We want to add a suction-side automatic pool cleaner to the web shop: it hangs on the hose of the pool's own filter pump and wanders over floor and walls by itself, with no cable or battery. Our customers have home pools 0.7 to 2.5 m deep, with pumps that move 6 to 7.5 cubic metres an hour and give up to 0.3 bar of suction at the cleaner. It has to take the cuff of a standard 32 mm pool hose and survive being hauled off the floor by that hose with 100 N while the pump runs. Anything up to 11 mm across that gets inside must be able to travel on to the hose. It mustn't stay stuck in corners or under ladders, or lie on its back, and no metal may touch a liner. Sun, chlorine and sand are a given.

Keep it under 450 mm wide and 1.6 kg dry. It ships by parcel, without the hose, in a carton of at most 900 x 450 x 200 mm, so nothing should stick out and snap on the way. The customer puts it together without tools. Whatever wears on the floor should change by hand, and a blocked one should open with a screwdriver, because "it stopped moving" is what comes back to us most.

We plan 30,000 a year at 149 euros in the shop, which means about 22 euros leaving the factory. The maker is an injection moulder with a hand assembly bench. Their side cores can only pull along a mould's main axes, so no slanted pulls.

**Design reasoning**

**What makes it walk**

All I have to work with is 6 to 7.5 m³/h of water and 0.3 bar. A turbine with gears and wheels would use them well, but it puts bearings, seals and a gear train into sandy water, and I don't see that at 22 euros. The other way is to stop a moving column of water and let its momentum pull the cleaner along. With one tube, each stop halts the whole flow and the pump feels it. With two tubes and a valve that shuts one while it opens the other, the pump always has a way through. I take two tubes.

The jerk is density × length × flow, so the bore cancels out. A 372 mm tube at 6 m³/h gives 1000 × 0.372 × 0.00167 = 0.62 N s a stop. The bore decides the loss. At 7.5 m³/h a 20 mm bore runs at 6.6 m/s, and its velocity head alone is 0.22 bar, most of what I have. A 27 mm bore runs at 3.6 m/s and takes 0.07 bar. So the tubes are 30 mm outside and 27 mm inside, 42 mm apart.

They lean at 45 degrees, so a jerk pulls forward and unloads the floor in equal parts. Every 100 mm of extra tube lifts the top of the cleaner by 71 mm. It now stands 589 mm high, and 200 mm more tube would put it out of the water at the shallow end.

The tubes are extruded PVC, sawn to length. Moulding them would need two slender cores 372 mm long for a shape that comes by the metre.

**A valve that can't stick shut**

The valve is a loose wedge of hard TPU. Its round knuckle rocks in the notch of a V-shaped chamber whose two walls are seats and stops at once. There is no shaft to buy, seal or corrode. It swings 11 degrees, which opens 60 × 2 × sin 5.5° = 11.5 mm at the lower end of each port. A plain flat face would be sucked down over its whole area. I let it seal on an oval pad only and relieve the rest by 3 degrees, so that suction holds just the port, and the fast water on the open side can draw the wedge across. It has 1 mm a side for sand and for walls that bend under suction. The inlet lies off the wedge's middle line to help the beat start.

The chamber follows the tubes and the foot sits level, 45 degrees apart. As one moulding that needs slanted cores, which this maker can't pull. So body and foot are two ASA mouldings, cemented over a 9 mm lap. A round baffle on two screws closes the foot, and two rails on it keep the wedge in its notch.

**Holding the floor without starving**

A soft TPU disc, 407 mm across its fin tips, keeps the suction on the floor. Sucked flat, it would also shut off the water, so it lies on 18 runners 3 mm high. They keep at least 1,200 × 3 = 3,600 mm² open round the rim, less 130 mm² for the runners themselves, against 573 mm² in a tube. I estimate 30 to 45 N of hold, still to be tested. At 2.9 mm thick the disc weighs 0.49 kg; at 5 mm it would add 0.27 kg and break the mass limit. The fins overhang the rim to ride up on drains.

The disc turns in a groove between two hard flanges of the foot. Below it a TPU pad with 16 treads grips the foot's rim like a tyre. The treads are 5.5 mm high and the baffle's screw heads stay 5.6 mm off the floor, so on a flat floor the treads wear out before steel can reach a liner. That leaves only 0.1 mm, and a wrinkled liner could reach bare heads sooner. So the baffle has a collar round each head, 3.9 mm deep against the head's 2.9 mm, and a liner meets plastic first. The collars stay 4.6 mm off the floor and start to rub when 0.9 mm of tread is left. The water needs a new pad sooner: about 240 × 5.5 = 1,300 mm² is open between fresh treads, but at 2.4 mm only as much as in one tube, so the pad should be changed by then.

**Corners, ladders and lying on its back**

The tubes meet in a ball-shaped head, split in the tubes' plane so that its waterway can be moulded. Round its neck turns a PP ring, 321 mm across, that rolls along walls. A float in the ring displaces 165 cm³ and lifts about 1.2 N; opposite hangs a 58 g steel slug, welded into plastic. Together they should keep the ring upright and right the cleaner. Foam would save the float's weld but can slowly take up water, so I weld two hollow PP halves. Two stainless bars of 43 g each in the foot balance the float.

Under the ring there is still a gap in which a ladder rung could lodge. A springy HDPE bow closes it, from the body to a collar on the head. It passes just under 3 mm from the fins and clears the floor by half a millimetre, so it will rub once the treads wear.

The hose spigot is a plain swivel: a flange between two HDPE washers under a neck nut. At 100 N the upper washer carries 100 / 370 = 0.27 MPa. The nut's two turns, engaged 0.7 mm deep, carry 100 / 217 = 0.46 MPa. HDPE and PP yield only above 20 MPa. The lap between body and foot, the smallest cemented area across the pull, carries about 100 / 2,000 = 0.05 MPa, and cured solvent cement takes several MPa. The nut's 45 degree flanks strip off the core, which saves an unscrewing mould. The spigot tapers from 32.6 to 33.4 mm for the 32 mm cuff.

**Into a 200 mm carton**

Disc and ring stand at an angle to the tubes, so assembled it would need a huge box. Foot, body, tubes and head form one cemented chassis, 651 × 125 × 114 mm. Disc and ring lie side by side, 407 + 351 = 758 mm long, with the chassis above them. The stack is about 165 mm high, and strap and cover go beside the chassis.

At the factory, the body is cemented to the foot, the bars are pressed in, and flapper, baffle and screws follow. Then come the tubes, the head shells with the collar snapped over their sockets, and the head onto the tubes. The float is spin-welded and sprung between the ring's two pins, and the weight is welded round its spoke. The customer works the disc over the rim like a buttonhole over a button, pulls on the pad, latches the wing cover over the seam, clips in the strap, and fits ring, washers and spigot under the nut. For a blockage, two screws free the baffle and the flapper drops out.

**Against the brief**

- Width under 450 mm: met, 407 mm.
- Mass under 1.6 kg: met by estimate, about 1.4 kg (disc 0.49, tubes 0.14, steel 0.14, other mouldings 0.6).
- Water 0.7 m deep: met, 589 mm. Float at 2.5 m: to be tested for leaks.
- Running on floor and walls at 6 to 7.5 m³/h and 0.3 bar: to be tested. Whether the beat starts by itself every time is the largest open question.
- Dirt of 11 mm: to be tested. The gap is 11.5 mm at the port's lower end but shrinks toward the pivot. The treads let in only 5.5 mm, so larger pieces stay on the floor.
- 32 mm cuff: met. 100 N pull: along the tubes, washer, nut and cemented joints hold by calculation; a slanting pull, which also bends the tubes, the cuff's grip and the disc's hold on the foot are to be tested.
- Corners, ladders and righting itself: to be tested. The trim moves if the TPU comes lighter than planned.
- No metal on the liner: met by size, as long as the pad is changed before the collars wear down. They reach 3.9 - 2.9 = 1 mm past the screw heads, and a wrinkle lies across their bores, which are under 8 mm wide. Whether dirt lodges there has to be tested.
- Sun, chlorine and sand: to be tested, once UV-stabilised grades are chosen, because plain PP and HDPE turn brittle in the sun. The swivel seals only by a close fit, so it leaks a little.
- Carton: met by size. Arriving whole: not met yet, because the ring is slim: 5 N sideways on one spoke alone gives 5 × 110 / 15.5 = 35 MPa. PP yields at about that, and in a drop the slug brings 5 N at only nine times its weight. Still to be worked out is a cardboard tray that bears hub, hoop, float and slug and keeps the chassis above from landing on the ring, all within the 35 mm of height the stack leaves for tray and carton walls. Then drops are to be tested. The model doesn't have this tray.
- Assembly without tools: to be tested. The disc's bore stretches by up to 19 %.
- Pad and disc changed by hand: to be tested, the disc for the same stretch, the pad for 6 % at its lip. Opening with a screwdriver: met. A broken tube costs the whole chassis, the price of cement.
- 22 euros: not costed. Material, moulding, bench time and bought parts have to be added up before release. Sawn tubes, the shaftless valve, wet plastic bearings and the stripped thread serve it.

design.py (build123d, millimetres) builds the pieces and their assembly, and ends with product, the parts list, where each made piece names the folder of its shop programs. Its other words: bodies: what moves as one, the first standing still; joins: how the copies of a body hold; joints: a tree, each at 0 in the pose drawn; holds_by: the pair that keeps a setting, or hand, or load; stops: copies that meet at the end of a range; order: each copy with the way it comes from, and how far; show: about six seconds of the product at work; slack: loose by nature, but captive; yearly: how many are made in a year; spec: the ratings, loads, sizes and flows of such a product; lead: screwed in along its way. Part 1 of 2:

FILE: design.py
"""Twin-tube suction pool cleaner: a wedge flapper stops the water in each tube in turn, and the jerks walk it along."""
import functools
from math import acos, atan2, cos, degrees, hypot, radians, sin, tan

from build123d import *

WALL = 2.5
DRAFT = 1.0
LEAST_DRAFT = 0.6
PLAY = 0.3  # a side, in the moulded bearings
END_PLAY = 0.5  # along the swivel, over four moulded pieces
SEAM = 0.1  # a side, where pieces are cemented or welded

# The tubes' frame: z runs up between the tubes (stations _S), x points from the upper tube to the lower.
LEAN = 45
AXIS_Z = 40
TUBES = Pos(0, 0, AXIS_Z) * Rot(0, 90 - LEAN, 0)
FLOOR_SIDE = Plane(TUBES.inverse() * Plane.XZ.location)  # the floor's side view, for pieces drawn in this frame

# Drive tubes
TUBE_D, TUBE_PITCH = 30, 42
TUBE_WALL, SOCKET_DEPTH = 1.5, 25
BODY_MOUTH_S, HEAD_MOUTH_S = 130, 452
TUBE_S = BODY_MOUTH_S - SOCKET_DEPTH
TUBE_LENGTH = HEAD_MOUTH_S + SOCKET_DEPTH - TUBE_S
BORE_R = TUBE_D / 2 - TUBE_WALL
SOCKET_R, SEAT_R = 17.3, TUBE_D / 2 + SEAM
LEAD_IN = 0.6
PIP_SIZE = (3, 1.8)  # width and height of the pips on the sockets' mouths

# Foot: the disc runs in a groove between two hard flanges, and the pad grips the rim of the lower one.
DISC_Z, FLANGE_Z, DECK_Z = 13.5, 19.5, 23  # the groove's floor and roof; top of the upper flange
FLANGE_R = 55
FOOT_NECK_R, LAND_R, RIM_R = 47.5, 53.5, 57  # the groove's bottom, the land that bears the disc, the rim
SOLE_Z, RIM_Z = 8.5, 10.7  # underside and top of the rim
MOUTH_Z = SOLE_Z + WALL  # the baffle lies flush in a recess under the mouth
BAFFLE_SCREWS = [(-25, y) for y in (-29, 29)]  # on the line of the flapper's thrust
SCREW_D, SCREW_LENGTH, SCREW_HEAD_D, SCREW_HEAD_H = 3.5, 13, 6.6, 2.9  # pan-head tapping screw
SCREW_COLLAR_R, SCREW_COLLAR_H = SCREW_HEAD_D / 2 + 0.5, SCREW_HEAD_H + 1  # bore and depth of the baffle's collar round each head
PILOT_D, CLEAR_D, BOSS_D, TIP_ROOM, RIB = 2.8, 3.9, 7.6, 0.7, 1.6

# Ballast: with the slug it balances the float, so that the flooded cleaner stands on its pad.
BALLAST_SIZE, BALLAST_Y = (36, 15, 10), 33.4  # flat bar
BALLAST_RIB_X, BALLAST_TIGHT = 10, 0.1  # the thin ribs between which it is pressed

# Disc
LOBES, LOBE_R, VALLEY_R, DISC_TURN = 9, 199, 184, 12.6
DISC_T, HUB_R, HUB_STEP = 2.9, 68.5, 0.8
DISC_BEAD_R, DISC_BEAD_Z = 53.5, 18.8
FINS, FIN_STEP, FIN_ROOT, FIN_CREST = 7, 4.1, 3.6, 2.2
FIN_START_R, FIN_KNEE_R, FIN_KNEE_Z, FIN_TIP_Z, FIN_OVERHANG = 133, 155, 16.5, 14.3, 9.5
HOLES, HOLE_D, HOLE_R, HOLE_STEP = 5, 3, 185, 17.2
RUNNER_H, RUNNER_W, RUNNER_START_R, RUNNER_RAMP = 3, 2.4, 80, 8  # ribs on which the sucked-down disc lies, so that water still gets under it

# Foot pad
PAD_R, PAD_TOP_Z, PAD_TIGHT = 60, 12.4, 0.2
TREADS, TREAD_W, TREAD_H = 16, 5, 5.5  # what passes between them is half as thick as what passes the flapper

# Valve chamber: a V about the flapper's pivot
PIVOT_S, VEE = 87, 20
NOTCH_R = 6.5
CHAMBER_END_S, BODY_EDGE = 96, 1.5
CHAMBER_HALF, JOINT_S, JOINT_LAND = 22.4, 16, 1.5  # slides draw only along a mould's axes, so body and foot are two mouldings, cemented between the cheeks
JOINT_LAP, JOINT_T = 9, 1.3  # the foot's tapered spigot, which enters the body all round
MOUTH_R, MOUTH_HALF, MOUTH_CORNER = 44.5, 22.8, 9
FLAPPER_WAY = LEAN + VEE - 1  # the slope along which the flapper goes in, from the floor
CHANNEL_S, CHANNEL_END_S, CHANNEL_END_R = 100, 30, 7.3  # where a channel starts to narrow; where and how slim it ends
BORE_KNEE_S = 71
GUSSET_S, GUSSET_T, GUSSET_HALF = (102, 110.5, 119), 2.2, 16
LUGS, LUG_Z, LUG_STEP, LUG_HALF, LUG_REACH = 3, 36, 9.5, 14, 50

# Flapper
# It seals on an oval pad only. Round the pad the face is relieved, so that the chamber's water gets behind it:
# suction holds just the port, while the fast water in the open gap draws the whole of the other face across.
FLAPPER_R, SWING, KNUCKLE_R, FLAPPER_WALL = 64, 11, 6.25, 2
FLAPPER_HALF = 20.6  # at the pivot; 1 mm a side is left for sand, and for the walls to give under suction
RELIEF = 3  # degrees by which a face falls behind its pad
SEAL_AT, SEAL_SIZE = 32.4, (30, 12.8)  # the pad's middle, along the face; half its length and width
SEAL_ANGLE = VEE - SWING / 2 + degrees((NOTCH_R - KNUCKLE_R) / FLAPPER_R)  # from the wedge's middle line

# Baffle
INLET_X, INLET_SIZE, INLET_CORNER = -8, (46, 34), 12
BAFFLE_R, RAIL_Y, RAIL_T, RAIL_ARC, RAIL_PLAY = 47, 21.6, 2.8, (30, 53), 0.55

# Wing cover
CHEEK_Y = 28.6
NOSE = [(DECK_Z, -63.6, 27), (38, -55.8, 22), (53, -47, 17), (65, -38, 11), (74.1, -27.5, 7), (81.9, -11, 4)]  # height, x of the nose, length of its corner
CHEEK_EDGE = [(-13.8, 80.2), (22, 53.5), (43, DECK_Z)]  # three points of its arc
WING = [  # y, leading x, trailing x, height at each, how far the leading edge leans back
    (14, -53, 22, 50, 56, 20), (28, -48, 13, 45, 51.5, 13), (42, -43, -2, 39, 45, 7), (56, -39.5, -11, 35.5, 39.5, 4),
    (70, -36.8, -15.3, 34, 37, 2.5), (84, -33.8, -18.2, 33.3, 36, 2), (98, -30.6, -21, 33, 35.8, 1.5)]
WING_BLEND = 8
WING_TIP_Y = 94.5
WINDOW_X, WINDOW_SIZE = -33.5, (4.8, 15.4)
LATCH_Z, LATCH_T, LATCH_W, LATCH_BARB, LATCH_PLAY = 46, 1.7, 11, 0.8, 0.25
LATCH_X = WINDOW_X - WINDOW_SIZE[0] / 2 + 0.25  # the latch's inner face, at its barb
KEY_X, KEY_Z, KEY_BOSS_R = -14.5, 56, 3.6
KEY_W, KEY_Y = 2.4, 27.1  # at its top

# Head
BALL_S, BALL_R = 524.5, 49
HEAD_SOCKET_R, SOCKET_BEAD, SOCKET_BEAD_H = 17.4, 0.6, 3
SEAM_GROOVE = 0.4
TONGUE_H, TONGUE_SPAN = 1.5, 52
SHOULDER_R, SHOULDER_S = 31, 566.7
NECK_R, NECK_TOP_S, NECK_FALL = 25, 589.4, 0.2  # its end falls a little outward, for draft
# The nut screws on with two turns and tightens on the neck's end. Its 45 degree flanks strip off the core like a jar lid's.
THREAD_S, THREAD_TURNS, THREAD_PITCH, THREAD_DEPTH, THREAD_PLAY = 581.2, 2, 3, 1, 0.3
THREAD_ROOT, THREAD_CREST = 0.6, 0.5  # flats of the neck's groove and of the nut's ridge
THREAD_DRAFT = 0.04  # across such a flat

# Swivel
NUT_R, NUT_S, NUT_KNEE_S, NUT_STEP, NUT_TOP_S, NUT_TOP_R = 27.8, 579.4, 591.5, 0.5, 602, 20
JOURNAL_R, JOURNAL_TOP_S, SPIGOT_GROOVE_S, SPIGOT_TIP_S = 17.8, 613, 609, 634
CUFF_D, CUFF_TIGHT = 32, (0.6, 1.4)  # the cuff of a 32 mm pool hose, and how far the spigot's taper stretches it at tip and root
THRUST_R, THRUST_T, WASHER_T, JOURNAL_FOOT = 21.1, 2.5, 1.5, 6
THRUST_S = NECK_TOP_S + WASHER_T

# Deflector ring
RING_S, RING_R, RING_TURN = 572, 157.5, -4.8
HOOP_D, BOW_D, SPOKE_D = 6.2, 5.8, 5.4
SPOKES, BOW_R, BOW_SPAN, BRACE_R = 3, 80.5, 48, 55
BRACE_HEEL = (36, 11)  # the heel in the corner of brace and bow: its angle on the brace, and its length
RING_HUB_R, RING_SIDE_R, RING_EAR_R = 38, 75, 14  # the hub is a rounded triangle: where a spoke leaves it; radii of its sides and ears
RING_SKIRT, RING_HUB_TOP = 3.5, 7  # from the ring's plane
RING_HUB_EDGE = 4.2
RING_WEB = (12, 12, 2.4)  # at a spoke's root: reach along the spoke and to each side, thickness
RING_SLEEVE = 5  # its bearing's reach toward the ball
PIN_COLLAR_D, PIN_COLLAR_T = 9.5, 3
PIN_D, PIN_LENGTH = 5.4, 12  # the braced hoop is sprung open so far, with some 45 N, to take the float

# Float
FLOAT_D, FLOAT_W, FLOAT_EDGE, FLOAT_BAND, FLOAT_BAND_W = 68, 50, 14, 0.8, 2.4
FLOAT_AT_R = 155.5
FLOAT_WALL, FLOAT_STEP_R, FLOAT_STEP_H = 3.5, 32.5, 2.5  # its wall, and the step of its shear weld
WELD_SHEAR, FLASH_TRAP = 0.15, 0.5  # what melts off the tongue, a side; the room for it at the tongue's end

# Weight
HANGER_AT_R, HANGER_LEAN = 146.5, 12  # where it hangs on the spoke, just inside the rim; its lean off plumb
LOOP_R, LOOP_W, LOOP_RISE, EYE_R, STEM_HALF, STEM_DROP = 10.7, 9, 7.5, 6, 3.6, 25
HANGER_SKEW = 90 - LEAN - HANGER_LEAN
EYE_TOP = (SPOKE_D / 2 + 0.05) / cos(radians(HANGER_SKEW)) + LOOP_W / 2 * tan(radians(HANGER_SKEW))  # its crown lies on the slanting spoke
BARREL_D, BARREL_L, BARREL_EDGE, BARREL_DROP = 24, 28, 4, 39.5
SLUG_D, SLUG_L, PEG_D, PEG_L = 20, 23, 1.8, 2
WELD_RIDGE = (0.7, 0.4)  # width and height of the energy director, which melts away

# Strap and its collar
STRAP_W, STRAP_T = 23, 4.2
# Each end is a forked clip: shoulders stop it in its slot, and two barbed prongs spring out behind. Pinched, they let go.
TAB_W, SLOT_PLAY, PRONG_W, PRONG_L, STRAP_BARB, STRAP_BARB_L = 17, 0.2, 3.6, 20, 1.8, 6
STRAP_TOP_X, STRAP_LOW_X = 48, 43
STRAP_BENDS = [(STRAP_TOP_X, 418, 86), (192, 283, 280), (242, 134, 61), (STRAP_LOW_X, 126, 47)]  # x, station, radius
COLLAR_RIBS, COLLAR_STEP, COLLAR_RIB_T, COLLAR_SIZE, COLLAR_X = 3, 8.4, 3.6, (62.5, 26.5), 1.5
COLLAR_S = HEAD_MOUTH_S + SOCKET_BEAD_H
COLLAR_H = (COLLAR_RIBS - 1) * COLLAR_STEP + COLLAR_RIB_T
COLLAR_BORE_R = HEAD_SOCKET_R + SOCKET_BEAD + SLOT_PLAY  # it clears the socket's bead
COLLAR_LAND, COLLAR_LEAD = 72, 5  # the arc of the land at each bore's outer end, which snaps over the bead; the length of its lead-in

LOW = (Align.CENTER, Align.CENTER, Align.MIN)
TUBE_SEATS = [(-TUBE_PITCH / 2, 0), (TUBE_PITCH / 2, 0)]


def slope(angle):
    return tan(radians(angle))


def polar(r, angle):
    return r * cos(radians(angle)), r * sin(radians(angle))


def side_view(x, s):
    """A point of the tubes' frame as (x, z) over the floor."""
    at = (TUBES * Pos(x, 0, s)).position
    return at.X, at.Z


def at_station(x, z):
    """The station of the point at x in the tubes' frame that lies z over the floor."""
    return (z - AXIS_Z + x * cos(radians(LEAN))) / sin(radians(LEAN))


def turned(points, origin=0.0):
    """An outline of (radius, z) revolved about z; origin is the station at which the piece has its z = 0."""
    with BuildPart() as part:
        with BuildSketch(Plane.XZ):
            Polygon(*((r, z - origin) for r, z in points), align=None)
        revolve(axis=Axis.Z)
    return part.part


PIVOT_X, PIVOT_Z = side_view(0, PIVOT_S)
LEDGE_S = at_station(STRAP_LOW_X - STRAP_T / 2, LUG_Z)  # under the lowest lug, where the strap's barbs catch


# ---------------------------------------------------------------- disc and foot

def disc_under(r):
    return RUNNER_H + (DISC_Z - RUNNER_H) * (LOBE_R - r) / (LOBE_R - HUB_R)


def rim_radius(angle):
    return (LOBE_R + VALLEY_R) / 2 + (LOBE_R - VALLEY_R) / 2 * cos(radians(LOBES * angle))


def fin_angles():
    return [180 / LOBES + FIN_STEP * (k - (FINS - 1) / 2) for k in range(FINS)]


def fin_taper():
    """A fin's section, drawn along x."""
    with BuildPart() as part:
        with BuildSketch(Plane.YZ):
            height = FIN_KNEE_Z + 1 - RUNNER_H
            with Locations((0, RUNNER_H)):
                Trapezoid(FIN_ROOT, height, degrees(atan2(height, (FIN_ROOT - FIN_CREST) / 2)), align=(Align.CENTER, Align.MIN))
        extrude(amount=2 * LOBE_R)
    return part.part


def fin(angle):
    """One fin along x; its leading edge leans out over the rim, to ride up on drains and fittings."""
    rim = rim_radius(angle)
    with BuildPart() as part:
        with BuildSketch(Plane.XZ):
            with BuildLine():
                crest = FilletPolyline((FIN_START_R - 3, disc_under(FIN_START_R) + DISC_T - 0.6), (FIN_KNEE_R, FIN_KNEE_Z + 0.4), (rim + FIN_OVERHANG, FIN_TIP_Z), radius=40)
                Polyline(crest @ 1, (rim + FIN_OVERHANG, FIN_TIP_Z - 1), (rim - 1.5, disc_under(rim) + 1), crest @ 0)
            make_face()
        extrude(amount=FIN_ROOT, both=True)
        add(fin_taper(), mode=Mode.INTERSECT)
    return part.part


def runner(angle):
    """One rib under the disc, along x, with a ramp at each end."""
    ends = (RUNNER_START_R, rim_radius(angle) - 3)
    with BuildPart() as part:
        with BuildSketch(Plane.XZ):
            inner, outer = ends[0] + RUNNER_RAMP, ends[1] - RUNNER_RAMP
            Polygon((inner, disc_under(inner) - RUNNER_H), (outer, 0), *((r, disc_under(r) + 0.5) for r in ends[::-1]), align=None)
        extrude(amount=RUNNER_W / 2, both=True)
    return part.part


def make_disc():
    pitch, edge, bore = 360 / LOBES, LOBE_R + 1, FOOT_NECK_R + PLAY
    hub_top = DISC_Z + DISC_T + HUB_STEP
    with BuildPart() as disc:
        add(turned([(bore, DISC_Z), (HUB_R, DISC_Z), (edge, disc_under(edge)), (edge, disc_under(edge) + DISC_T), (HUB_R, DISC_Z + DISC_T), (HUB_R - HUB_STEP, hub_top),
                    (DISC_BEAD_R + 1, hub_top), (DISC_BEAD_R, DISC_BEAD_Z), (bore + 0.1, DISC_BEAD_Z)]))
        with BuildSketch(Plane.XY.offset(-1)):
            with BuildLine():
                for middle in (k * pitch / 2 for k in range(2 * LOBES)):
                    ThreePointArc(*(polar(rim_radius(a), a) for a in (middle - pitch / 4, middle, middle + pitch / 4)))
            make_face()
        extrude(amount=DECK_Z, mode=Mode.INTERSECT)
        group = [fin(a).rotate(Axis.Z, a) for a in fin_angles()] + [runner(a).rotate(Axis.Z, a) for a in fin_angles()[::FINS - 1]]
        with PolarLocations(0, LOBES):
            add(group)
        with PolarLocations(0, LOBES):
            with Locations([(HOLE_R - k * HOLE_STEP, 0, -1) for k in range(HOLES)]):
                Cylinder(HOLE_D / 2, DECK_Z, align=LOW, mode=Mode.SUBTRACT)
    return disc.part


def vee_half(r, s):
    """Half the width at station s of a V that touches a circle of radius r about the pivot."""
    return r / cos(radians(VEE)) + (PIVOT_S - s) * slope(VEE)


THROAT_TOP = side_view(-vee_half(NOTCH_R, JOINT_S), JOINT_S)  # where the upper seat meets the foot
MOUTH_REAR = side_view(vee_half(NOTCH_R, JOINT_S), JOINT_S)[0]


def mouth(grow, nose=-MOUTH_R, nose_r=MOUTH_R, corner=MOUTH_CORNER, lean=0.0):
    """A level section of the foot's throat, round at the nose; as it is, the mouth in the sole."""
    half, r = MOUTH_HALF + grow - lean, nose_r + grow
    shoulder = nose + nose_r - (r ** 2 - half ** 2) ** 0.5
    with BuildSketch() as plan:
        with BuildLine():
            ThreePointArc((shoulder, half), (nose - grow, 0), (shoulder, -half))
            Polyline((shoulder, -half), (MOUTH_REAR + grow - lean, -half), (MOUTH_REAR + grow - lean, half), (shoulder, half))
        make_face()
        fillet(plan.vertices().group_by(Axis.X)[0], max(corner + grow, 1))
    return plan.sketch


def make_baffle():
    """A round plate with the inlet; it shuts the foot's pockets, and its two rails keep the flapper in its notch."""
    arc_r = FLAPPER_R + RAIL_PLAY
    arc = [(PIVOT_X - x, PIVOT_Z - z) for x, z in (polar(arc_r, a) for a in (RAIL_ARC[0], sum(RAIL_ARC) / 2, RAIL_ARC[1]))]
    rail_h = arc[0][1] - MOUTH_Z
    with BuildPart() as rail:  # the flapper's end rides on its arc
        with BuildSketch(Plane.XZ):
            with BuildLine():
                ThreePointArc(*arc)
                Polyline(arc[2], (MOUTH_REAR - 0.4, MOUTH_Z + 4), (MOUTH_REAR - 0.3, MOUTH_Z), (BAFFLE_SCREWS[0][0], MOUTH_Z), (arc[0][0] - 3, arc[0][1]), arc[0])
            make_face()
        extrude(amount=-MOUTH_HALF)
        with BuildSketch(Plane.YZ):
            lean = rail_h * slope(LEAST_DRAFT)
            Polygon((RAIL_Y - RAIL_T - 0.5, MOUTH_Z), (RAIL_Y, MOUTH_Z), (RAIL_Y - lean, MOUTH_Z + rail_h), (RAIL_Y - RAIL_T - 0.5 + lean, MOUTH_Z + rail_h), align=None)
        extrude(amount=MOUTH_R, both=True, mode=Mode.INTERSECT)
    with BuildPart() as baffle:
        with BuildSketch(Plane.XY.offset(SOLE_Z)):
            Circle(BAFFLE_R)
            with Locations((INLET_X, 0)):
                RectangleRounded(*INLET_SIZE, INLET_CORNER, mode=Mode.SUBTRACT)
            with Locations(BAFFLE_SCREWS):
                Circle(CLEAR_D / 2, mode=Mode.SUBTRACT)
        extrude(amount=WALL)
        with Locations([(x, y, SOLE_Z) for x, y in BAFFLE_SCREWS]):  # collars deeper than the screw heads, so that a liner meets plastic first
            add(turned([(SCREW_COLLAR_R, 1), (SCREW_COLLAR_R + 0.1, -SCREW_COLLAR_H), (SCREW_COLLAR_R + RIB - LEAD_IN, -SCREW_COLLAR_H),
                        (SCREW_COLLAR_R + RIB - 0.1, LEAD_IN - SCREW_COLLAR_H), (SCREW_COLLAR_R + RIB, 1)]))
        add(rail.part)
        mirror(rail.part, Plane.XZ)
    return baffle.part


def make_foot_pad():
    """A treaded ring that is pulled over the foot's rim by hand, like a tyre. Its lip stays clear of the disc, its bore of the baffle."""
    bore, groove, lip = BAFFLE_R + 0.6, RIM_R - PAD_TIGHT, LAND_R + PLAY
    with BuildPart() as tread:
        with BuildSketch(Plane.XY.offset(TREAD_H + 0.5)):
            with Locations(((bore + PAD_R) / 2, 0)):
                SlotOverall(PAD_R - bore - 0.6, TREAD_W)
        extrude(amount=-TREAD_H - 0.5, taper=5)
    with BuildPart() as pad:
        add(turned([(bore, TREAD_H), (PAD_R, TREAD_H), (PAD_R - SEAM, PAD_TOP_Z - 2), (PAD_R - 2, PAD_TOP_Z - 0.4), (lip + 1, PAD_TOP_Z), (lip, PAD_TOP_Z - 1), (lip, RIM_Z),
                    (groove, RIM_Z - SEAM), (groove, SOLE_Z + 1), (groove - 1, SOLE_Z), (bore, SOLE_Z)]))
        with PolarLocations(0, TREADS, 180 / TREADS):  # water and dirt pass between the treads
            add(tread.part)
    return pad.part


def make_ballast_bar():
    with BuildPart() as bar:
        Box(*BALLAST_SIZE, align=LOW)
    return bar.part


def make_screw():
    with BuildPart() as screw:
        add(turned([(0, -SCREW_LENGTH), (0.35, -SCREW_LENGTH), (SCREW_D / 2, 2.8 - SCREW_LENGTH), (SCREW_D / 2, 0), (SCREW_HEAD_D / 2, 0), (SCREW_HEAD_D / 2, 1.7), (2.25, SCREW_HEAD_H), (0, SCREW_HEAD_H)]))
        with Locations((0, 0, SCREW_HEAD_H)):
            Box(3.6, 0.8, 3, mode=Mode.SUBTRACT)
            Box(0.8, 3.6, 3, mode=Mode.SUBTRACT)
    return screw.part


def throat(grow):
    """The foot's throat, from its mouth up past the joint with the body; grown by a wall, its outside."""
    x, z = THROAT_TOP
    with BuildPart() as part:
        with BuildSketch(Plane.XY.offset(MOUTH_Z)):
            add(mouth(grow))
        with BuildSketch(Plane.XY.offset(z + 4)):
            add(mouth(grow, x + 1.6, 300, -1, (z + 4 - MOUTH_Z) * slope(LEAST_DRAFT)))
        loft(ruled=True)
    return part.part


def joint_spigot(grow):
    """The outside of the spigot that the foot sends into the body, in the tubes' frame; grown, its socket."""
    with BuildPart() as part:
        for s in (JOINT_S, JOINT_S + JOINT_LAP + grow):
            with BuildSketch(Plane.XY.offset(s)):
                RectangleRounded(2 * vee_half(NOTCH_R + JOINT_T + grow, s), 2 * (CHAMBER_HALF + JOINT_T + grow - (s - JOINT_S) * slope(DRAFT)), 1 + grow)
        loft(ruled=True)
    return part.part


def spigot_bore():
    """The inside of that spigot, which carries the throat's side walls and the chamber's V on."""
    end = JOINT_S + JOINT_LAP + 1
    top = [side_view(side * vee_half(NOTCH_R, end), end) for side in (1, -1)]
    with BuildPart() as part:
        with BuildSketch(Plane.XZ):
            Polygon(THROAT_TOP, (THROAT_TOP[0] - 0.5, DECK_Z), (MOUTH_REAR - 1, DECK_Z), side_view(vee_half(NOTCH_R, JOINT_S), JOINT_S), *top, align=None)
        extrude(amount=MOUTH_HALF, both=True)
        with BuildSketch(Plane.YZ):
            with Locations((0, MOUTH_Z)):
                Trapezoid(2 * MOUTH_HALF, PIVOT_Z, 90 - LEAST_DRAFT, align=(Align.CENTER, Align.MIN))
        extrude(amount=FLANGE_R, both=True, mode=Mode.INTERSECT)
    return part.part


def foot_pockets():
    """The foot is cored out from below, round the screws' bosses and the ribs that hold the ballast."""
    length, width, height = BALLAST_SIZE
    with BuildPart() as pockets:
        with BuildSketch(Plane.XY.offset(MOUTH_Z)):
            with Locations([(0, side * (MOUTH_HALF + WALL + 10)) for side in (-1, 1)]):
                Rectangle(2 * MOUTH_REAR + 3, 20)
            with Locations((MOUTH_REAR + WALL + 10, 0)):
                Rectangle(20, 42)
            Circle(FOOT_NECK_R - WALL, mode=Mode.INTERSECT)
            with Locations(BAFFLE_SCREWS):
                Circle(BOSS_D / 2, mode=Mode.SUBTRACT)
            with Locations([(0, y) for x, y in BAFFLE_SCREWS]):
                Rectangle(2 * FLANGE_R, RIB, mode=Mode.SUBTRACT)
            with Locations((-BALLAST_RIB_X, 0), (BALLAST_RIB_X, 0)):
                Rectangle(RIB, 2 * FLANGE_R, mode=Mode.SUBTRACT)
        extrude(amount=height + SEAM, taper=DRAFT)
        for y in (-BALLAST_Y, BALLAST_Y):
            for z, lead in ((0, 0.3), (1, 0), (height + SEAM, 0)):
                with BuildSketch(Plane((0, y, MOUTH_Z + z))):
                    Rectangle(length - BALLAST_TIGHT + 2 * lead, width - BALLAST_TIGHT + 2 * lead)
            loft(ruled=True)
    return pockets.part


def make_foot():
    """The lower end of the body: the groove in which the disc turns, the rim for the pad, and a throat up to the valve chamber."""
    recess = BAFFLE_R + PLAY
    with BuildPart() as foot:
        add(throat(WALL))
        split(bisect_by=Plane(TUBES).offset(JOINT_S), keep=Keep.BOTTOM)
        add(turned([(0, MOUTH_Z), (recess, MOUTH_Z), (recess, SOLE_Z + LEAD_IN), (recess + LEAD_IN, SOLE_Z), (RIM_R - 1.2, SOLE_Z), (RIM_R, SOLE_Z + 1.2), (RIM_R, RIM_Z - SEAM),
                    (LAND_R, RIM_Z), (LAND_R, DISC_Z - LEAD_IN), (LAND_R - 0.5, DISC_Z - SEAM), (FOOT_NECK_R, DISC_Z), (FOOT_NECK_R, FLANGE_Z - 0.15), (FLANGE_R, FLANGE_Z),
                    (FLANGE_R, DECK_Z - 1.3), (FLANGE_R - 0.6, DECK_Z - 0.4), (FLANGE_R - 1.5, DECK_Z), (0, DECK_Z)]))
        with BuildSketch(Plane.XZ):  # ledge for the cover's latch
            tip, under = LATCH_X + SEAM, LATCH_Z + LATCH_PLAY
            Polygon((tip, under), (tip + 8, under - 0.15), (tip + 9, under + 2.8), (tip + 1.2, under + 2.8), (tip, under + 0.8), align=None)
        extrude(amount=LATCH_W / 2, both=True)
        with BuildSketch(Plane.XY.offset(KEY_Z + 1)):  # keys that place the cover
            with Locations((KEY_X, 0)):
                Rectangle(KEY_W, 2 * KEY_Y)
        extrude(amount=DECK_Z - KEY_Z - 2, taper=-LEAST_DRAFT)
        pilot = SOLE_Z + SCREW_LENGTH + TIP_ROOM - MOUTH_Z
        with Locations([(x, y, MOUTH_Z) for x, y in BAFFLE_SCREWS]):  # the bosses rise through the deck under the wings
            Cone(BOSS_D / 2, BOSS_D / 2 - 0.2, pilot + 2, align=LOW)
            Cone(PILOT_D / 2 + 0.06, PILOT_D / 2 - 0.06, pilot, align=LOW, mode=Mode.SUBTRACT)
        add(foot_pockets(), mode=Mode.SUBTRACT)
        add(throat(0), mode=Mode.SUBTRACT)
        with BuildSketch(Plane.XY.offset(MOUTH_Z)):  # the nose is cored out up to the deck
            add(mouth(-SEAM))
        extrude(amount=DECK_Z - WALL - MOUTH_Z, taper=DRAFT, mode=Mode.SUBTRACT)
        with Locations(TUBES):
            add(joint_spigot(0))
        add(spigot_bore(), mode=Mode.SUBTRACT)
    return foot.part


# ---------------------------------------------------------------- body and flapper, drawn in the tubes' frame

def side_walls(grow):
    """What lies between the chamber's side walls, which close in toward the notch."""
    with BuildPart() as part:
        with BuildSketch(Plane.XY.offset(JOINT_S)):
            Rectangle(3 * FLAPPER_R, 2 * (CHAMBER_HALF + grow))
        extrude(amount=CHAMBER_END_S, taper=LEAST_DRAFT)
    return part.part


def chamber():
    """The room in which the flapper beats; the faces of the V, round the ports, are its seats and its stops."""
    x, s = polar(NOTCH_R, VEE)
    with BuildPart() as room:
        with BuildSketch(Plane.XZ):
            with BuildLine():
                notch = ThreePointArc((-x, PIVOT_S + s), (0, PIVOT_S + NOTCH_R), (x, PIVOT_S + s))
                Polyline(notch @ 1, (vee_half(NOTCH_R, 0), 0), (-vee_half(NOTCH_R, 0), 0), notch @ 0)
            make_face()
        extrude(amount=CHAMBER_HALF + WALL, both=True)
        add(side_walls(0), mode=Mode.INTERSECT)
        add(joint_spigot(SEAM))
    return room.part


def channel(wall):
    """A tube's socket with the channel that narrows from it into the chamber: its outside, or with a wall its bore."""
    with BuildPart() as part:
        with BuildSketch(Plane.XZ):
            with BuildLine():
                if wall:
                    curve = TangentArc((BORE_R - 0.4, BORE_KNEE_S), (CHANNEL_END_R - wall, CHANNEL_END_S), tangent=(-slope(7), -1))
                    top = [(BORE_R, TUBE_S), (SEAT_R, TUBE_S), (SEAT_R + 0.22, BODY_MOUTH_S - LEAD_IN), (SEAT_R + LEAD_IN, BODY_MOUTH_S), (0, BODY_MOUTH_S)]
                else:
                    curve = TangentArc((SOCKET_R, CHANNEL_S), (CHANNEL_END_R, CHANNEL_END_S), tangent=(0, -1))
                    top = [(SOCKET_R - 0.2, BODY_MOUTH_S - 0.1), (SEAT_R, BODY_MOUTH_S), (0, BODY_MOUTH_S)]
                Polyline(curve @ 0, *top, (0, CHANNEL_END_S), curve @ 1)
            make_face()
        revolve(axis=Axis.Z)
    return part.part


def lug_slot():
    """The slot for the strap's lower tab, from the body's mouths down."""
    length = BODY_MOUTH_S - at_station(STRAP_LOW_X - STRAP_T, LUG_Z - 1)
    with BuildPart() as slot:
        with BuildSketch(Plane((STRAP_LOW_X, 0, BODY_MOUTH_S - length))):
            Rectangle(STRAP_T + 2 * SLOT_PLAY, TAB_W + 2 * SLOT_PLAY)
        extrude(amount=length, taper=-LEAST_DRAFT)
    return slot.part


def make_body():
    """The valve chamber with both tube sockets and the strap's lugs."""
    skin, land = NOTCH_R + WALL + 0.3, JOINT_S + JOINT_LAND
    flank = [(vee_half(skin, land), 0), (vee_half(skin, land), land), (vee_half(skin, CHAMBER_END_S), CHAMBER_END_S)]
    with BuildPart() as body:
        with BuildSketch(Plane.XZ) as outline:
            Polygon(*flank, *((-x, s) for x, s in flank[::-1]), align=None)
            fillet(outline.vertices().filter_by(lambda v: v.Y > JOINT_S), 4)
        extrude(amount=CHAMBER_HALF + 2 * WALL, both=True, taper=LEAST_DRAFT)
        add(side_walls(WALL + 0.1), mode=Mode.INTERSECT)
        fillet([e for e in body.edges() if abs(e.center().Y) > CHAMBER_HALF and e.center().Z > JOINT_S + SEAM], BODY_EDGE)
        with Locations(TUBE_SEATS):
            add(channel(0))
        with Locations([(x, side * (SOCKET_R + SEAT_R + 0.4) / 2, BODY_MOUTH_S - 1) for x, y in TUBE_SEATS for side in (-1, 1)]):
            Box(PIP_SIZE[0], SOCKET_R - SEAT_R - 1, PIP_SIZE[1] + 1, align=LOW)
        with Locations((0, 0, CHAMBER_END_S - 1)):  # web and gussets between the sockets
            Box(TUBE_PITCH / 2, WALL, BODY_MOUTH_S - CHAMBER_END_S + 0.5, align=LOW)
        with BuildSketch(Plane.XZ):
            with Locations([(0, s) for s in GUSSET_S]):
                Rectangle(TUBE_PITCH - 4, GUSSET_T + 0.3)
        extrude(amount=GUSSET_HALF, both=True, taper=LEAST_DRAFT)
        with BuildSketch(FLOOR_SIDE):  # level lugs for the strap
            for z in (LUG_Z + k * LUG_STEP for k in range(LUGS)):
                root = PIVOT_X + NOTCH_R - (PIVOT_Z - z) / slope(LEAN + VEE)
                tip = side_view(LUG_REACH, at_station(LUG_REACH, z))[0]
                Polygon((root, z), (tip + 1, z), (tip + 1.5, z + WALL + 0.2), (root, z + WALL + 0.2), align=None)
        extrude(amount=LUG_HALF, both=True, taper=LEAST_DRAFT)
        with BuildSketch(Plane.XZ):  # a ledge on each side of the slot, square to the strap's pull
            with Locations((STRAP_LOW_X, LEDGE_S)):
                Polygon((-STRAP_T / 2, 0), (STRAP_T / 2, 0), (STRAP_T / 2, STRAP_T + 1), (-STRAP_T / 2, 1), align=None)
        extrude(amount=STRAP_W / 2, both=True, taper=LEAST_DRAFT)
        add(lug_slot(), mode=Mode.SUBTRACT)
        add(chamber(), mode=Mode.SUBTRACT)
        with Locations(TUBE_SEATS):
            add(channel(WALL), mode=Mode.SUBTRACT)
    return body.part


def flapper_outline(half, inset=0.0):
    """A wedge about the pivot, hanging along -y, whose faces lean out by half."""
    r, far = KNUCKLE_R - inset, FLAPPER_R - inset
    x, y = polar(r, half)
    end_x, end_y = polar(far, half - degrees(acos(r / far)))
    with BuildSketch() as outline:
        with BuildLine():
            ThreePointArc((-x, y), (0, r), (x, y))
            Line((x, y), (end_x, end_y))
            ThreePointArc((end_x, end_y), (0, -far), (-end_x, end_y))
            Line((-end_x, end_y), (-x, y))
        make_face()
    return outline.sketch


def flapper_pockets():
    """Each side is cored out down to a middle web."""
    with BuildPart() as pockets:
        with BuildSketch(Plane.XZ.offset(CHAMBER_HALF)) as outline:
            add(flapper_outline(SEAL_ANGLE - RELIEF, FLAPPER_WALL))
            with Locations((0, -0.55 * FLAPPER_R)):
                Rectangle(FLAPPER_R, RIB + 0.4, mode=Mode.SUBTRACT)
            fillet(outline.vertices().filter_by(lambda v: v.Y < -KNUCKLE_R), FLAPPER_WALL)
        extrude(amount=FLAPPER_WALL / 2 - CHAMBER_HALF, taper=LEAST_DRAFT)
        fillet(pockets.edges().group_by(Axis.Y)[-1], FLAPPER_WALL / 2)
    return pockets.part


def flapper_seal():
    """The oval pad that shuts one port."""
    x, z = polar(1, SEAL_ANGLE)
    with BuildPart() as pad:
        with BuildSketch(Plane((KNUCKLE_R * x, 0, KNUCKLE_R * z), x_dir=(z, 0, -x), z_dir=(x, 0, z))):
            with Locations((SEAL_AT, 0)):
                Ellipse(*SEAL_SIZE)
        extrude(amount=KNUCKLE_R, both=True)
        with BuildSketch(Plane.XZ):
            add(flapper_outline(SEAL_ANGLE))
        extrude(amount=CHAMBER_HALF, both=True, taper=LEAST_DRAFT, mode=Mode.INTERSECT)
    return pad.part


def make_flapper():
    with BuildPart() as flapper:
        with BuildSketch(Plane.XZ):
            add(flapper_outline(SEAL_ANGLE - RELIEF))
        extrude(amount=CHAMBER_HALF, both=True, taper=LEAST_DRAFT)
        with BuildSketch(Plane.YZ):  # its sides follow the chamber's walls
            top, bottom = KNUCKLE_R + 1, -FLAPPER_R - 1
            Polygon(*((side * (FLAPPER_HALF - z * slope(LEAST_DRAFT)), z) for side, z in ((1, bottom), (1, top), (-1, top), (-1, bottom))), align=None)
        extrude(amount=FLAPPER_R, both=True, mode=Mode.INTERSECT)
        add(flapper_seal())
        mirror(flapper_seal(), Plane.YZ)
        add(flapper_pockets(), mode=Mode.SUBTRACT)
        mirror(flapper_pockets(), Plane.XZ, mode=Mode.SUBTRACT)
    return flapper.part


def make_drive_tube():
    with BuildPart() as tube:
        with BuildSketch():
            Circle(TUBE_D / 2)
            Circle(BORE_R, mode=Mode.SUBTRACT)
        extrude(amount=TUBE_LENGTH)
    return tube.part


# ---------------------------------------------------------------- wing cover

@functools.cache
def hood(wall=0.0):
    """The nose and cheeks, lofted through level sections; with a wall, the room inside."""
    rows = [(2 * NOSE[0][0] - NOSE[1][0], 2 * NOSE[0][1] - NOSE[1][1], NOSE[0][2] + 4), *NOSE]
    with BuildPart() as part:
        for k, (z, x, corner) in enumerate(rows):
            before, after = rows[max(k - 1, 0)], rows[min(k + 1, len(rows) - 1)]
            inward = Vector(after[0] - before[0], before[1] - after[1]).normalized() * wall
            x, z = x + inward.X, z + inward.Y
            half = CHEEK_Y - wall - (z - DECK_Z) * slope(DRAFT)
            with BuildSketch(Plane.XY.offset(z)):
                with BuildLine():
                    Bezier((x + corner, -half), (x + 0.3 * corner, -half), (x - 0.11 * corner, -0.55 * half), (x - 0.11 * corner, 0.55 * half), (x + 0.3 * corner, half), (x + corner, half))
                    Polyline((x + corner, half), (60, half), (60, -half), (x + corner, -half))
                make_face()
        loft()
    return part.part


@functools.cache
def wing(wall=0.0):
    """One wing, lofted from inside the hood to its tip; with a wall, the room under it, which is open toward the rear."""
    foot = DECK_Z - 3 - wall
    with BuildPart() as part:
        for k, (y, front, rear, front_z, rear_z, lean) in enumerate(WING):
            before, after = WING[max(k - 1, 0)], WING[min(k + 1, len(WING) - 1)]
            stretch = [hypot(1, (after[i] - before[i]) / (after[0] - before[0])) * wall for i in (1, 3, 4)]
            front, rear, front_z, rear_z = front + stretch[0], rear + 4 * bool(wall), front_z - stretch[1], rear_z - stretch[2]
            with BuildSketch(Plane.XZ.offset(-y)):
                with BuildLine():
                    top = Bezier((front - lean * (DECK_Z - foot) / 30, foot), (front + 0.45 * lean, front_z - 3 - 0.3 * lean), (front + 0.7 * lean, front_z + 1.5), ((front + lean + rear) / 2 - 2, rear_z), (rear, rear_z))
                    Polyline(top @ 1, (rear + (rear_z - foot) * slope(2), foot), top @ 0)
                make_face()
        loft()
        split(bisect_by=Plane((0, WING_TIP_Y - wall, DECK_Z), z_dir=(0, -1, -slope(3))))
        if wall:  # the cheek stays whole behind the wing
            with BuildSketch(Plane.XY):
                with Locations((WING[1][2] - 1.5 - wall, CHEEK_Y + WALL - 0.2)):
                    Rectangle(40, 40, align=(Align.MIN, Align.MAX))
            extrude(amount=KEY_Z + 5, taper=-LEAST_DRAFT, mode=Mode.SUBTRACT)
    return part.part


def cheek_outline(low=DECK_Z):
    """The cover's side view: all that lies before the arc of the cheeks."""
    with BuildPart() as part:
        with BuildSketch(Plane.XZ):
            with BuildLine():
                arc = ThreePointArc(*CHEEK_EDGE)
                Polyline(arc @ 1, *([(CHEEK_EDGE[2][0], low)] if low < DECK_Z else []), (-80, low), (-80, 83), (CHEEK_EDGE[0][0] - 9, 83), arc @ 0)
            make_face()
        extrude(amount=WING_TIP_Y + 5, both=True)
    return part.part


def window():
    """The window through which the latch's barb is formed."""
    with BuildPart() as part:
        with BuildSketch(Plane.XY.offset(LATCH_Z)):
            with Locations((WINDOW_X, 0)):
                Rectangle(WINDOW_SIZE[0] - 0.5, WINDOW_SIZE[1] - 0.5)
        extrude(amount=35, taper=-LEAST_DRAFT)
    return part.part


def tip_relief():
    """The wings' end walls rise toward the trailing edge."""
    y, front, rear, front_z, rear_z, lean = WING[-1]
    with BuildPart() as part:
        with BuildSketch(Plane.XZ.offset(2 * WALL - WING_TIP_Y)):
            Polygon((front + 2, DECK_Z - 1), (rear + 3, DECK_Z - 1), (rear + 3, rear_z - 3), (rear, rear_z - 3.5), align=None)
        extrude(amount=-3 * WALL)
    return part.part


def key_grooves():
    """Grooves in the cheeks, behind their round bosses, that slide down over the foot's keys."""
    with BuildPart() as part:
        with BuildSketch(Plane.XY.offset(KEY_Z + 1 + PLAY)):
            with Locations((KEY_X, 0)):
                Rectangle(KEY_W + PLAY, 2 * KEY_Y + PLAY)
        extrude(amount=-14, taper=-DRAFT)
    return part.part


def latch():
    """The springy arm under the window, whose barb catches under the foot's ledge."""
    back, barb = LATCH_X - LATCH_T, LATCH_X + LATCH_BARB
    with BuildPart() as arm:
        with BuildSketch(Plane.XZ):
            Polygon((back, LATCH_Z - 4), (back + 0.9, LATCH_Z - 4), (barb, LATCH_Z - 1), (barb, LATCH_Z + 20.5), (back - 0.5, LATCH_Z + 17.5), align=None)
        extrude(amount=LATCH_W, both=True)
        with BuildSketch(Plane.YZ):
            with Locations((0, LATCH_Z - 5)):
                Trapezoid(LATCH_W + 1, 28, 90 - DRAFT, align=(Align.CENTER, Align.MAX), rotation=180)
        extrude(amount=-50, mode=Mode.INTERSECT)
    return arm.part


def make_wing_cover():
    boss_y = CHEEK_Y - (KEY_Z - DECK_Z) * slope(DRAFT)
    with BuildPart() as cover:
        add(hood())
        add(cheek_outline(), mode=Mode.INTERSECT)
        for side in (wing(), wing().mirror(Plane.XZ)):
            add(side & cheek_outline())
            fillet([e for e in cover.edges(Select.NEW) if e.center().Z > DECK_Z + 1 and e.center().X < 0], WING_BLEND)
        with Locations([(KEY_X, side * (boss_y - 0.4), KEY_Z) for side in (-1, 1)]):
            Sphere(KEY_BOSS_R, rotation=(0, 90, 0))
        add(hood(WALL), mode=Mode.SUBTRACT)
        for room in (wing(WALL), tip_relief()):
            add(room, mode=Mode.SUBTRACT)
            mirror(room, Plane.XZ, mode=Mode.SUBTRACT)
        add(key_grooves(), mode=Mode.SUBTRACT)
        add(latch())
        add(window(), mode=Mode.SUBTRACT)
    return cover.part


# ---------------------------------------------------------------- head and swivel

def ball(r, groove=0.0):
    """The ball, revolved about y; groove is half the width of its seam's shadow line."""
    with BuildPart() as part:
        with BuildSketch():
            Circle(r)
            Rectangle(2 * r, 3 * r, align=(Align.MIN, Align.CENTER), mode=Mode.INTERSECT)
            if groove:
                with Locations((r, 0)):
                    Rectangle(3 * groove, 2 * groove, mode=Mode.SUBTRACT)
        revolve(axis=Axis.Y)
    return part.part


@functools.cache
def head_bore():
    """The junction's waterway: two sockets, the ball and the neck."""
    stop = HEAD_MOUTH_S + SOCKET_DEPTH
    with BuildPart() as room:
        add(ball(BALL_R - WALL))
        with Locations(TUBE_SEATS):
            add(turned([(0, HEAD_MOUTH_S), (SEAT_R + LEAD_IN, HEAD_MOUTH_S), (SEAT_R, HEAD_MOUTH_S + LEAD_IN), (SEAT_R, stop), (BORE_R, stop + 0.1), (BORE_R, BALL_S - 20), (0, BALL_S - 20)], BALL_S))
        lip, neck = JOURNAL_R + PLAY, NECK_R - THREAD_DEPTH / 2 - WALL
        add(turned([(0, BALL_S), (neck, BALL_S), (neck, NECK_TOP_S - WALL - 0.2), (lip, NECK_TOP_S - WALL), (lip, NECK_TOP_S), (0, NECK_TOP_S)], BALL_S))
    return room.part


def seam_band(inner, outer, play):
    """Two arcs along the ball's seam, between the sockets and the neck, standing up from the seam's plane toward +y."""
    with BuildPart() as band:
        with BuildSketch(Plane.XZ):
            Circle(outer)
            Circle(inner, mode=Mode.SUBTRACT)
            Rectangle(2 * BALL_R + 2, TONGUE_SPAN + play, mode=Mode.INTERSECT)
        extrude(amount=-TONGUE_H)
    return band.part


def head_rebate():
    return seam_band(BALL_R - WALL - 1, BALL_R - 1.4 + SEAM, 0.3)


def thread_turn(tip_r, tip_w, s):
    """One right-hand turn of a 45 degree ridge that points inward, from station s: the nut's thread, or the groove of the neck's."""
    depth = THREAD_DEPTH + 0.15
    with BuildPart() as turn:
        with BuildLine() as path:
            Helix(THREAD_PITCH, THREAD_PITCH, tip_r, (0, 0, s))
        with BuildSketch(Plane.XZ):
            Polygon((tip_r, s + tip_w / 2), (tip_r + THREAD_DRAFT, s - tip_w / 2 - THREAD_DRAFT), (tip_r + depth, s - tip_w / 2 - depth), (tip_r + depth, s + tip_w / 2 + depth), align=None)
        sweep(path=path.line, is_frenet=True)
    return turn.part


@functools.cache
def head():
    bead, root = HEAD_SOCKET_R + SOCKET_BEAD, NECK_R - THREAD_DEPTH
    with BuildPart() as neck:
        add(turned([(0, SHOULDER_S - 3), (SHOULDER_R - 0.5, SHOULDER_S - 3), (SHOULDER_R, SHOULDER_S - 2.4), (SHOULDER_R, SHOULDER_S - 0.2), (NECK_R, SHOULDER_S),
                    (NECK_R, NECK_TOP_S - 0.9), (root - 0.1, NECK_TOP_S - NECK_FALL), (JOURNAL_R + PLAY, NECK_TOP_S), (0, NECK_TOP_S)], BALL_S))
        for k in range(THREAD_TURNS + 2):
            add(thread_turn(root, THREAD_ROOT, THREAD_S - BALL_S + (k - 0.25) * THREAD_PITCH).rotate(Axis.Z, -90), mode=Mode.SUBTRACT)
    with BuildPart() as part:
        add(ball(BALL_R, SEAM_GROOVE))
        with Locations(TUBE_SEATS):
            add(turned([(0, HEAD_MOUTH_S), (SEAT_R + LEAD_IN, HEAD_MOUTH_S), (bead - 0.6, HEAD_MOUTH_S + 0.1), (bead, HEAD_MOUTH_S + 1.2), (bead, COLLAR_S - 0.3), (HEAD_SOCKET_R, COLLAR_S),
                        (HEAD_SOCKET_R, BALL_S - 20), (0, BALL_S - 20)], BALL_S))
        add(neck.part)
        add(head_bore(), mode=Mode.SUBTRACT)
    return part.part


def make_head_shell_left():
    """The +y half, with the rebate of the cemented step joint."""
    with BuildPart() as shell:
        add(head())
        split(bisect_by=Plane.XZ, keep=Keep.BOTTOM)
        add(head_rebate(), mode=Mode.SUBTRACT)
    return shell.part


def make_head_shell_right():
    """The -y half, with the tongue of the cemented step joint."""
    with BuildPart() as shell:
        add(head())
        split(bisect_by=Plane.XZ, keep=Keep.TOP)
        add(seam_band(BALL_R - WALL + SEAM, BALL_R - 1.4, 0))
    return shell.part


def make_thrust_washer():
    with BuildPart() as washer:
        Cylinder(THRUST_R + 0.2, WASHER_T, align=LOW)
        Cylinder(JOURNAL_R + PLAY, WASHER_T, align=LOW, mode=Mode.SUBTRACT)
    return washer.part


def make_hose_spigot():
    foot, land = THRUST_S - JOURNAL_FOOT, JOURNAL_R - 0.14
    tip, root = ((CUFF_D + tight) / 2 for tight in CUFF_TIGHT)

    def groove(s):
        return (land, s - 0.9), (land - 0.8, s - 0.6), (land - 0.8, s + 0.6), (land, s + 0.9)

    with BuildPart() as spigot:
        add(turned([(BORE_R + 1.5, foot), (JOURNAL_R - LEAD_IN, foot), (JOURNAL_R - 0.06, foot + LEAD_IN), (JOURNAL_R, THRUST_S), (THRUST_R, THRUST_S), (THRUST_R, THRUST_S + THRUST_T),
                    (JOURNAL_R, THRUST_S + THRUST_T), *groove(NUT_TOP_S + 2.5), *groove(SPIGOT_GROOVE_S), (land - 0.06, JOURNAL_TOP_S - 0.6), (root, JOURNAL_TOP_S),
                    (tip, SPIGOT_TIP_S - 1.5), (tip - 0.8, SPIGOT_TIP_S), (BORE_R + 0.3, SPIGOT_TIP_S)], THRUST_S))
    return spigot.part


def make_neck_nut():
    skirt, bore, ceiling = NECK_R + THREAD_PLAY, JOURNAL_R + PLAY, THRUST_S + THRUST_T + WASHER_T + END_PLAY
    drawn_up = THREAD_PLAY + (THREAD_ROOT - THREAD_CREST) / 2 - 0.02  # tightened, its upper flank bears on the neck's thread
    with BuildPart() as nut:
        with BuildSketch(Plane.XZ.shift_origin((0, 0, -NUT_S))):
            Polygon((skirt + LEAD_IN, NUT_S), (NUT_R, NUT_S), (NUT_R - 0.15, NUT_KNEE_S - 1), (NUT_R - 0.6, NUT_KNEE_S), (NUT_R - 0.6 - NUT_STEP, NUT_KNEE_S), (NUT_R - 0.7 - NUT_STEP, NUT_KNEE_S + 1.2),
                    (NUT_TOP_R, NUT_TOP_S - 1), (NUT_TOP_R - 0.2, NUT_TOP_S), (bore, NUT_TOP_S), (bore + 0.08, ceiling),
                    (THRUST_R + 0.6, ceiling), (NECK_R - 2.2, NECK_TOP_S - 0.8 * NECK_FALL), (skirt - 0.1, NECK_TOP_S - 1.2 * NECK_FALL), (skirt + 0.05, NUT_S + 0.5), align=None)
        revolve(axis=Axis.Z)
        for k in range(THREAD_TURNS):
            add(thread_turn(skirt - THREAD_DEPTH, THREAD_CREST, THREAD_S - NUT_S + drawn_up + k * THREAD_PITCH))
    return nut.part


# ---------------------------------------------------------------- deflector ring, float and weight

def round_bar(centre, radius, start, span, d):
    """A round bar bent about centre, in the plane z = 0."""
    with BuildPart() as bar:
        with BuildSketch(Plane.XZ):
            with Locations((radius, 0)):
                Circle(d / 2)
        revolve(axis=Axis.Z, revolution_arc=span)
    return bar.part.rotate(Axis.Z, start).translate((*centre, 0))

def hub_triangle(levels, edge):
    """The hub's outline through levels of (z, inset), with its top edge rounded."""
    with BuildPart() as hub:
        for z, inset in levels:
            with BuildSketch(Plane.XY.offset(z)) as outline:
                for k in range(SPOKES):
                    with Locations(Rot(0, 0, k * 360 / SPOKES) * Pos(RING_HUB_R - RING_SIDE_R, 0)):
                        Circle(RING_SIDE_R - inset, mode=Mode.INTERSECT if k else Mode.ADD)
                fillet(outline.vertices().filter_by(lambda v: hypot(v.X, v.Y) > RING_HUB_R), RING_EAR_R - inset)
        loft(ruled=True)
        fillet(hub.edges().group_by(Axis.Z)[-1], edge)
    return hub.part


def make_deflector_ring():
    end_x, end_y = polar(RING_R, BOW_SPAN)
    bow = ((end_x - BOW_R) ** 2 + end_y ** 2) / (2 * (end_x - BOW_R))
    bow_half = degrees(atan2(end_y, BOW_R + bow - end_x))
    collar_y = FLOAT_W / 2 + 0.1
    gap = degrees(atan2(collar_y + PIN_COLLAR_T / 2, FLOAT_AT_R))
    bow_centre = polar(BOW_R + bow, 360 / SPOKES)
    apart = hypot(bow_centre[0] + FLOAT_AT_R, bow_centre[1])
    brace_half = degrees(atan2(bow_centre[1], bow_centre[0] + FLOAT_AT_R) - acos((apart ** 2 + BRACE_R ** 2 - bow ** 2) / (2 * apart * BRACE_R)))
    sleeve, under = NECK_R + PLAY, RING_HUB_TOP - WALL
    with BuildPart() as pin:  # the hoop is open at the float and ends in two collared pins
        r = PIN_D / 2
        add(turned([(0, -PIN_LENGTH), (r - 1, -PIN_LENGTH), (r - SEAM, 1.5 - PIN_LENGTH), (r, 0),
                    (PIN_COLLAR_D / 2, 0.1), (PIN_COLLAR_D / 2, PIN_COLLAR_T - 1.2), (PIN_COLLAR_D / 2 - 1.2, PIN_COLLAR_T), (0, PIN_COLLAR_T)]))
    with BuildPart() as ring:
        add(hub_triangle([(-RING_SKIRT, 0.08), (0, 0), (RING_HUB_TOP, 0.6)], RING_HUB_EDGE))
        reach, half, thickness = RING_WEB
        with BuildSketch():
            with PolarLocations(RING_HUB_R - WALL, SPOKES):
                Polygon((reach, 0), (0, half), (0, -half), align=None)
        extrude(amount=thickness / 2, both=True)
        for angle in range(0, 360, 360 // SPOKES):
            with Locations(Rot(0, 0, angle) * Plane.YZ.offset(RING_HUB_R - WALL / 2).location):
                Cylinder(SPOKE_D / 2, RING_R - RING_HUB_R + WALL / 2, align=LOW)
        add(hub_triangle([(-RING_SKIRT, WALL), (under, WALL + 0.4)], RING_HUB_EDGE - WALL), mode=Mode.SUBTRACT)
        add(turned([(0, -RING_SLEEVE), (sleeve + WALL - 0.1, -RING_SLEEVE), (sleeve + WALL + 0.1, under + 1), (0, under + 1)]), rotation=(0, 0, 60))
        add(turned([(0, -RING_SLEEVE), (sleeve + LEAD_IN, -RING_SLEEVE), (sleeve + 0.14, LEAD_IN - RING_SLEEVE), (sleeve, RING_HUB_TOP), (0, RING_HUB_TOP)]), rotation=(0, 0, 60), mode=Mode.SUBTRACT)
        add(round_bar((0, 0), RING_R, gap - 180, 360 - 2 * gap, HOOP_D))
        with PolarLocations(0, SPOKES):
            add(round_bar((BOW_R + bow, 0), bow, 180 - bow_half, 2 * bow_half, BOW_D))
        add(round_bar((-FLOAT_AT_R, 0), BRACE_R, -brace_half, 2 * brace_half, SPOKE_D))
        heel_x, heel_y = polar(BRACE_R, BRACE_HEEL[0])
        with Locations([Pos(heel_x - FLOAT_AT_R, side * heel_y) * Rot(0, 0, -side * 15) * Rot(0, -90, 0) for side in (-1, 1)]):
            Cylinder(SPOKE_D / 2 - 0.2, BRACE_HEEL[1], align=LOW)
        with Locations(Pos(-FLOAT_AT_R, collar_y) * Rot(-90, 0, 0), Pos(-FLOAT_AT_R, -collar_y) * Rot(90, 0, 0)):
            add(pin.part)
    return ring.part


def float_half():
    """A cup on z = 0 with a plain, blind socket for the ring's pin and a band at its seam."""
    r, top, socket = FLOAT_D / 2, FLOAT_W / 2, PIN_D / 2 + SEAM
    with BuildPart() as cup:
        with BuildSketch(Plane.XZ) as outside:
            Polygon((0, 0), (r + FLOAT_BAND, 0), (r + FLOAT_BAND, FLOAT_BAND_W / 2), (r + 0.2, FLOAT_BAND_W / 2 + 0.6), (r - 0.3, top), (0, top), align=None)
            fillet(outside.vertices().group_by(Axis.Y)[-1].sort_by(Axis.X)[-1], FLOAT_EDGE)
        revolve(axis=Axis.Z)
        floor = top - PIN_LENGTH - PLAY
        with BuildSketch(Plane.XZ) as inside:
            Polygon((0, 0), (r + 0.2 - FLOAT_WALL, 0), (r - 0.3 - FLOAT_WALL, top - FLOAT_WALL), (socket + 2.3, top - FLOAT_WALL), (socket + 2, floor - 2), (0, floor - 2), align=None)
            root, corner = inside.vertices().group_by(Axis.Y)[-1].sort_by(Axis.X)
            fillet(corner, FLOAT_EDGE - FLOAT_WALL)
            fillet(inside.vertices().sort_by_distance(root)[0], 1)
        revolve(axis=Axis.Z, mode=Mode.SUBTRACT)
        add(turned([(0, floor), (socket - SEAM, floor), (socket + 0.03, top - LEAD_IN), (socket + LEAD_IN, top), (0, top)]), mode=Mode.SUBTRACT)
    return cup.part


def make_float_half_with_rebate():
    with BuildPart() as half:
        add(float_half())
        add(turned([(0, 0), (FLOAT_STEP_R + WELD_SHEAR + 0.2, 0), (FLOAT_STEP_R, 0.4), (FLOAT_STEP_R, FLOAT_STEP_H + FLASH_TRAP), (0, FLOAT_STEP_H + FLASH_TRAP)]), mode=Mode.SUBTRACT)
    return half.part


def make_float_half_with_tongue():
    """Its tongue is moulded larger than the rebate, and melts into it as the halves are spun together."""
    inner, outer = FLOAT_D / 2 + 0.2 - FLOAT_WALL, FLOAT_STEP_R + WELD_SHEAR
    with BuildPart() as half:
        add(float_half())
        add(turned([(inner, 0), (inner + 0.05, -FLOAT_STEP_H), (outer - 0.4, -FLOAT_STEP_H), (outer, 0.5 - FLOAT_STEP_H), (outer, 0)]))
    return half.part


def loop_eye(half_length):
    """The drop-shaped opening of the hanger, drawn along x."""
    centre = EYE_TOP - EYE_R
    y, z = polar(EYE_R, degrees(acos(EYE_R / (centre + STEM_DROP))) - 90)
    with BuildPart() as eye:
        with BuildSketch(Plane.YZ):
            with BuildLine():
                arc = ThreePointArc((y, centre + z), (0, EYE_TOP), (-y, centre + z))
                Polyline(arc @ 1, (0, -STEM_DROP), arc @ 0)
            make_face()
        extrude(amount=half_length, both=True)
    return eye.part


def make_weight_shell():
    """Half the hanger, on the +y side: a leg of the loop and a cup for the slug. Two of them, face to face, close round the spoke."""
    top = LOOP_RISE + LOOP_R
    peg_z = top - 2.3
    y, z = polar(LOOP_R, degrees(acos((LOOP_R - STEM_HALF) / (LOOP_RISE + STEM_DROP + 4))) - 90)
    with BuildPart() as shell:
        with BuildSketch(Plane.YZ):
            with BuildLine():
                arc = ThreePointArc((y, LOOP_RISE + z), (0, top), (-y, LOOP_RISE + z))
                Polyline(arc @ 1, (-STEM_HALF, -STEM_DROP - 4), (STEM_HALF, -STEM_DROP - 4), arc @ 0)
            make_face()
        extrude(amount=LOOP_W / 2, both=True)
        fillet([e for e in shell.edges() if abs(e.center().X) > 1 and e.center().Z > -STEM_DROP - 3], 1.8)
        with BuildSketch(Plane.XY.offset(-BARREL_DROP)):
            Trapezoid(LOOP_W - 0.1, LOOP_R + 1, 90 - DRAFT, align=(Align.CENTER, Align.MIN))
        extrude(amount=2 * BARREL_DROP, mode=Mode.INTERSECT)
        add(loop_eye(LOOP_W), mode=Mode.SUBTRACT)
        with BuildSketch(Plane.XZ):  # the crown is cored out from the seam
            with Locations((0, (EYE_TOP + peg_z - PEG_D / 2) / 2)):
                RectangleRounded(LOOP_W - 4, peg_z - PEG_D / 2 - EYE_TOP - 3, 1)
        extrude(amount=WALL + 0.5 - LOOP_R, taper=DRAFT, mode=Mode.SUBTRACT)
        with BuildPart(mode=Mode.PRIVATE) as cup:
            Cone(BARREL_D / 2, BARREL_D / 2 - 0.2, BARREL_L / 2, align=LOW)
            fillet(cup.edges().sort_by(Axis.Z)[-1], BARREL_EDGE)
        with Locations(Pos(0, 0, -BARREL_DROP) * Rot(-90, 0, 0)):
            add(cup.part, rotation=(0, 0, 90))
            Cone(SLUG_D / 2 + 0.2, SLUG_D / 2 + 0.08, SLUG_L / 2 + PLAY, align=LOW, mode=Mode.SUBTRACT)
        with Locations(Pos(LOOP_W / 5, 0, peg_z) * Rot(90, 0, 0)):
            Cylinder(PEG_D / 2, PEG_L, align=LOW)
        with Locations(Pos(-LOOP_W / 5, 0, peg_z) * Rot(-90, 0, 0)):
            Cone(PEG_D / 2 + SEAM, PEG_D / 2 - WELD_SHEAR, PEG_L + FLASH_TRAP, align=LOW, mode=Mode.SUBTRACT)
        with BuildSketch(Plane.YZ):  # each shell carries the ridge for half of the barrel's seam
            middle, (width, height) = (BARREL_D + SLUG_D) / 4 - BARREL_DROP, WELD_RIDGE
            Polygon((0, middle - width / 2), (0, middle + width / 2), (-height, middle + 0.1), (-height, middle - 0.1), align=None)
        revolve(axis=Axis((0, 0, -BARREL_DROP), (0, 1, 0)), revolution_arc=180)
    return shell.part


def make_weight_slug():
    with BuildPart() as slug:
        Cylinder(SLUG_D / 2, SLUG_L)
    return slug.part
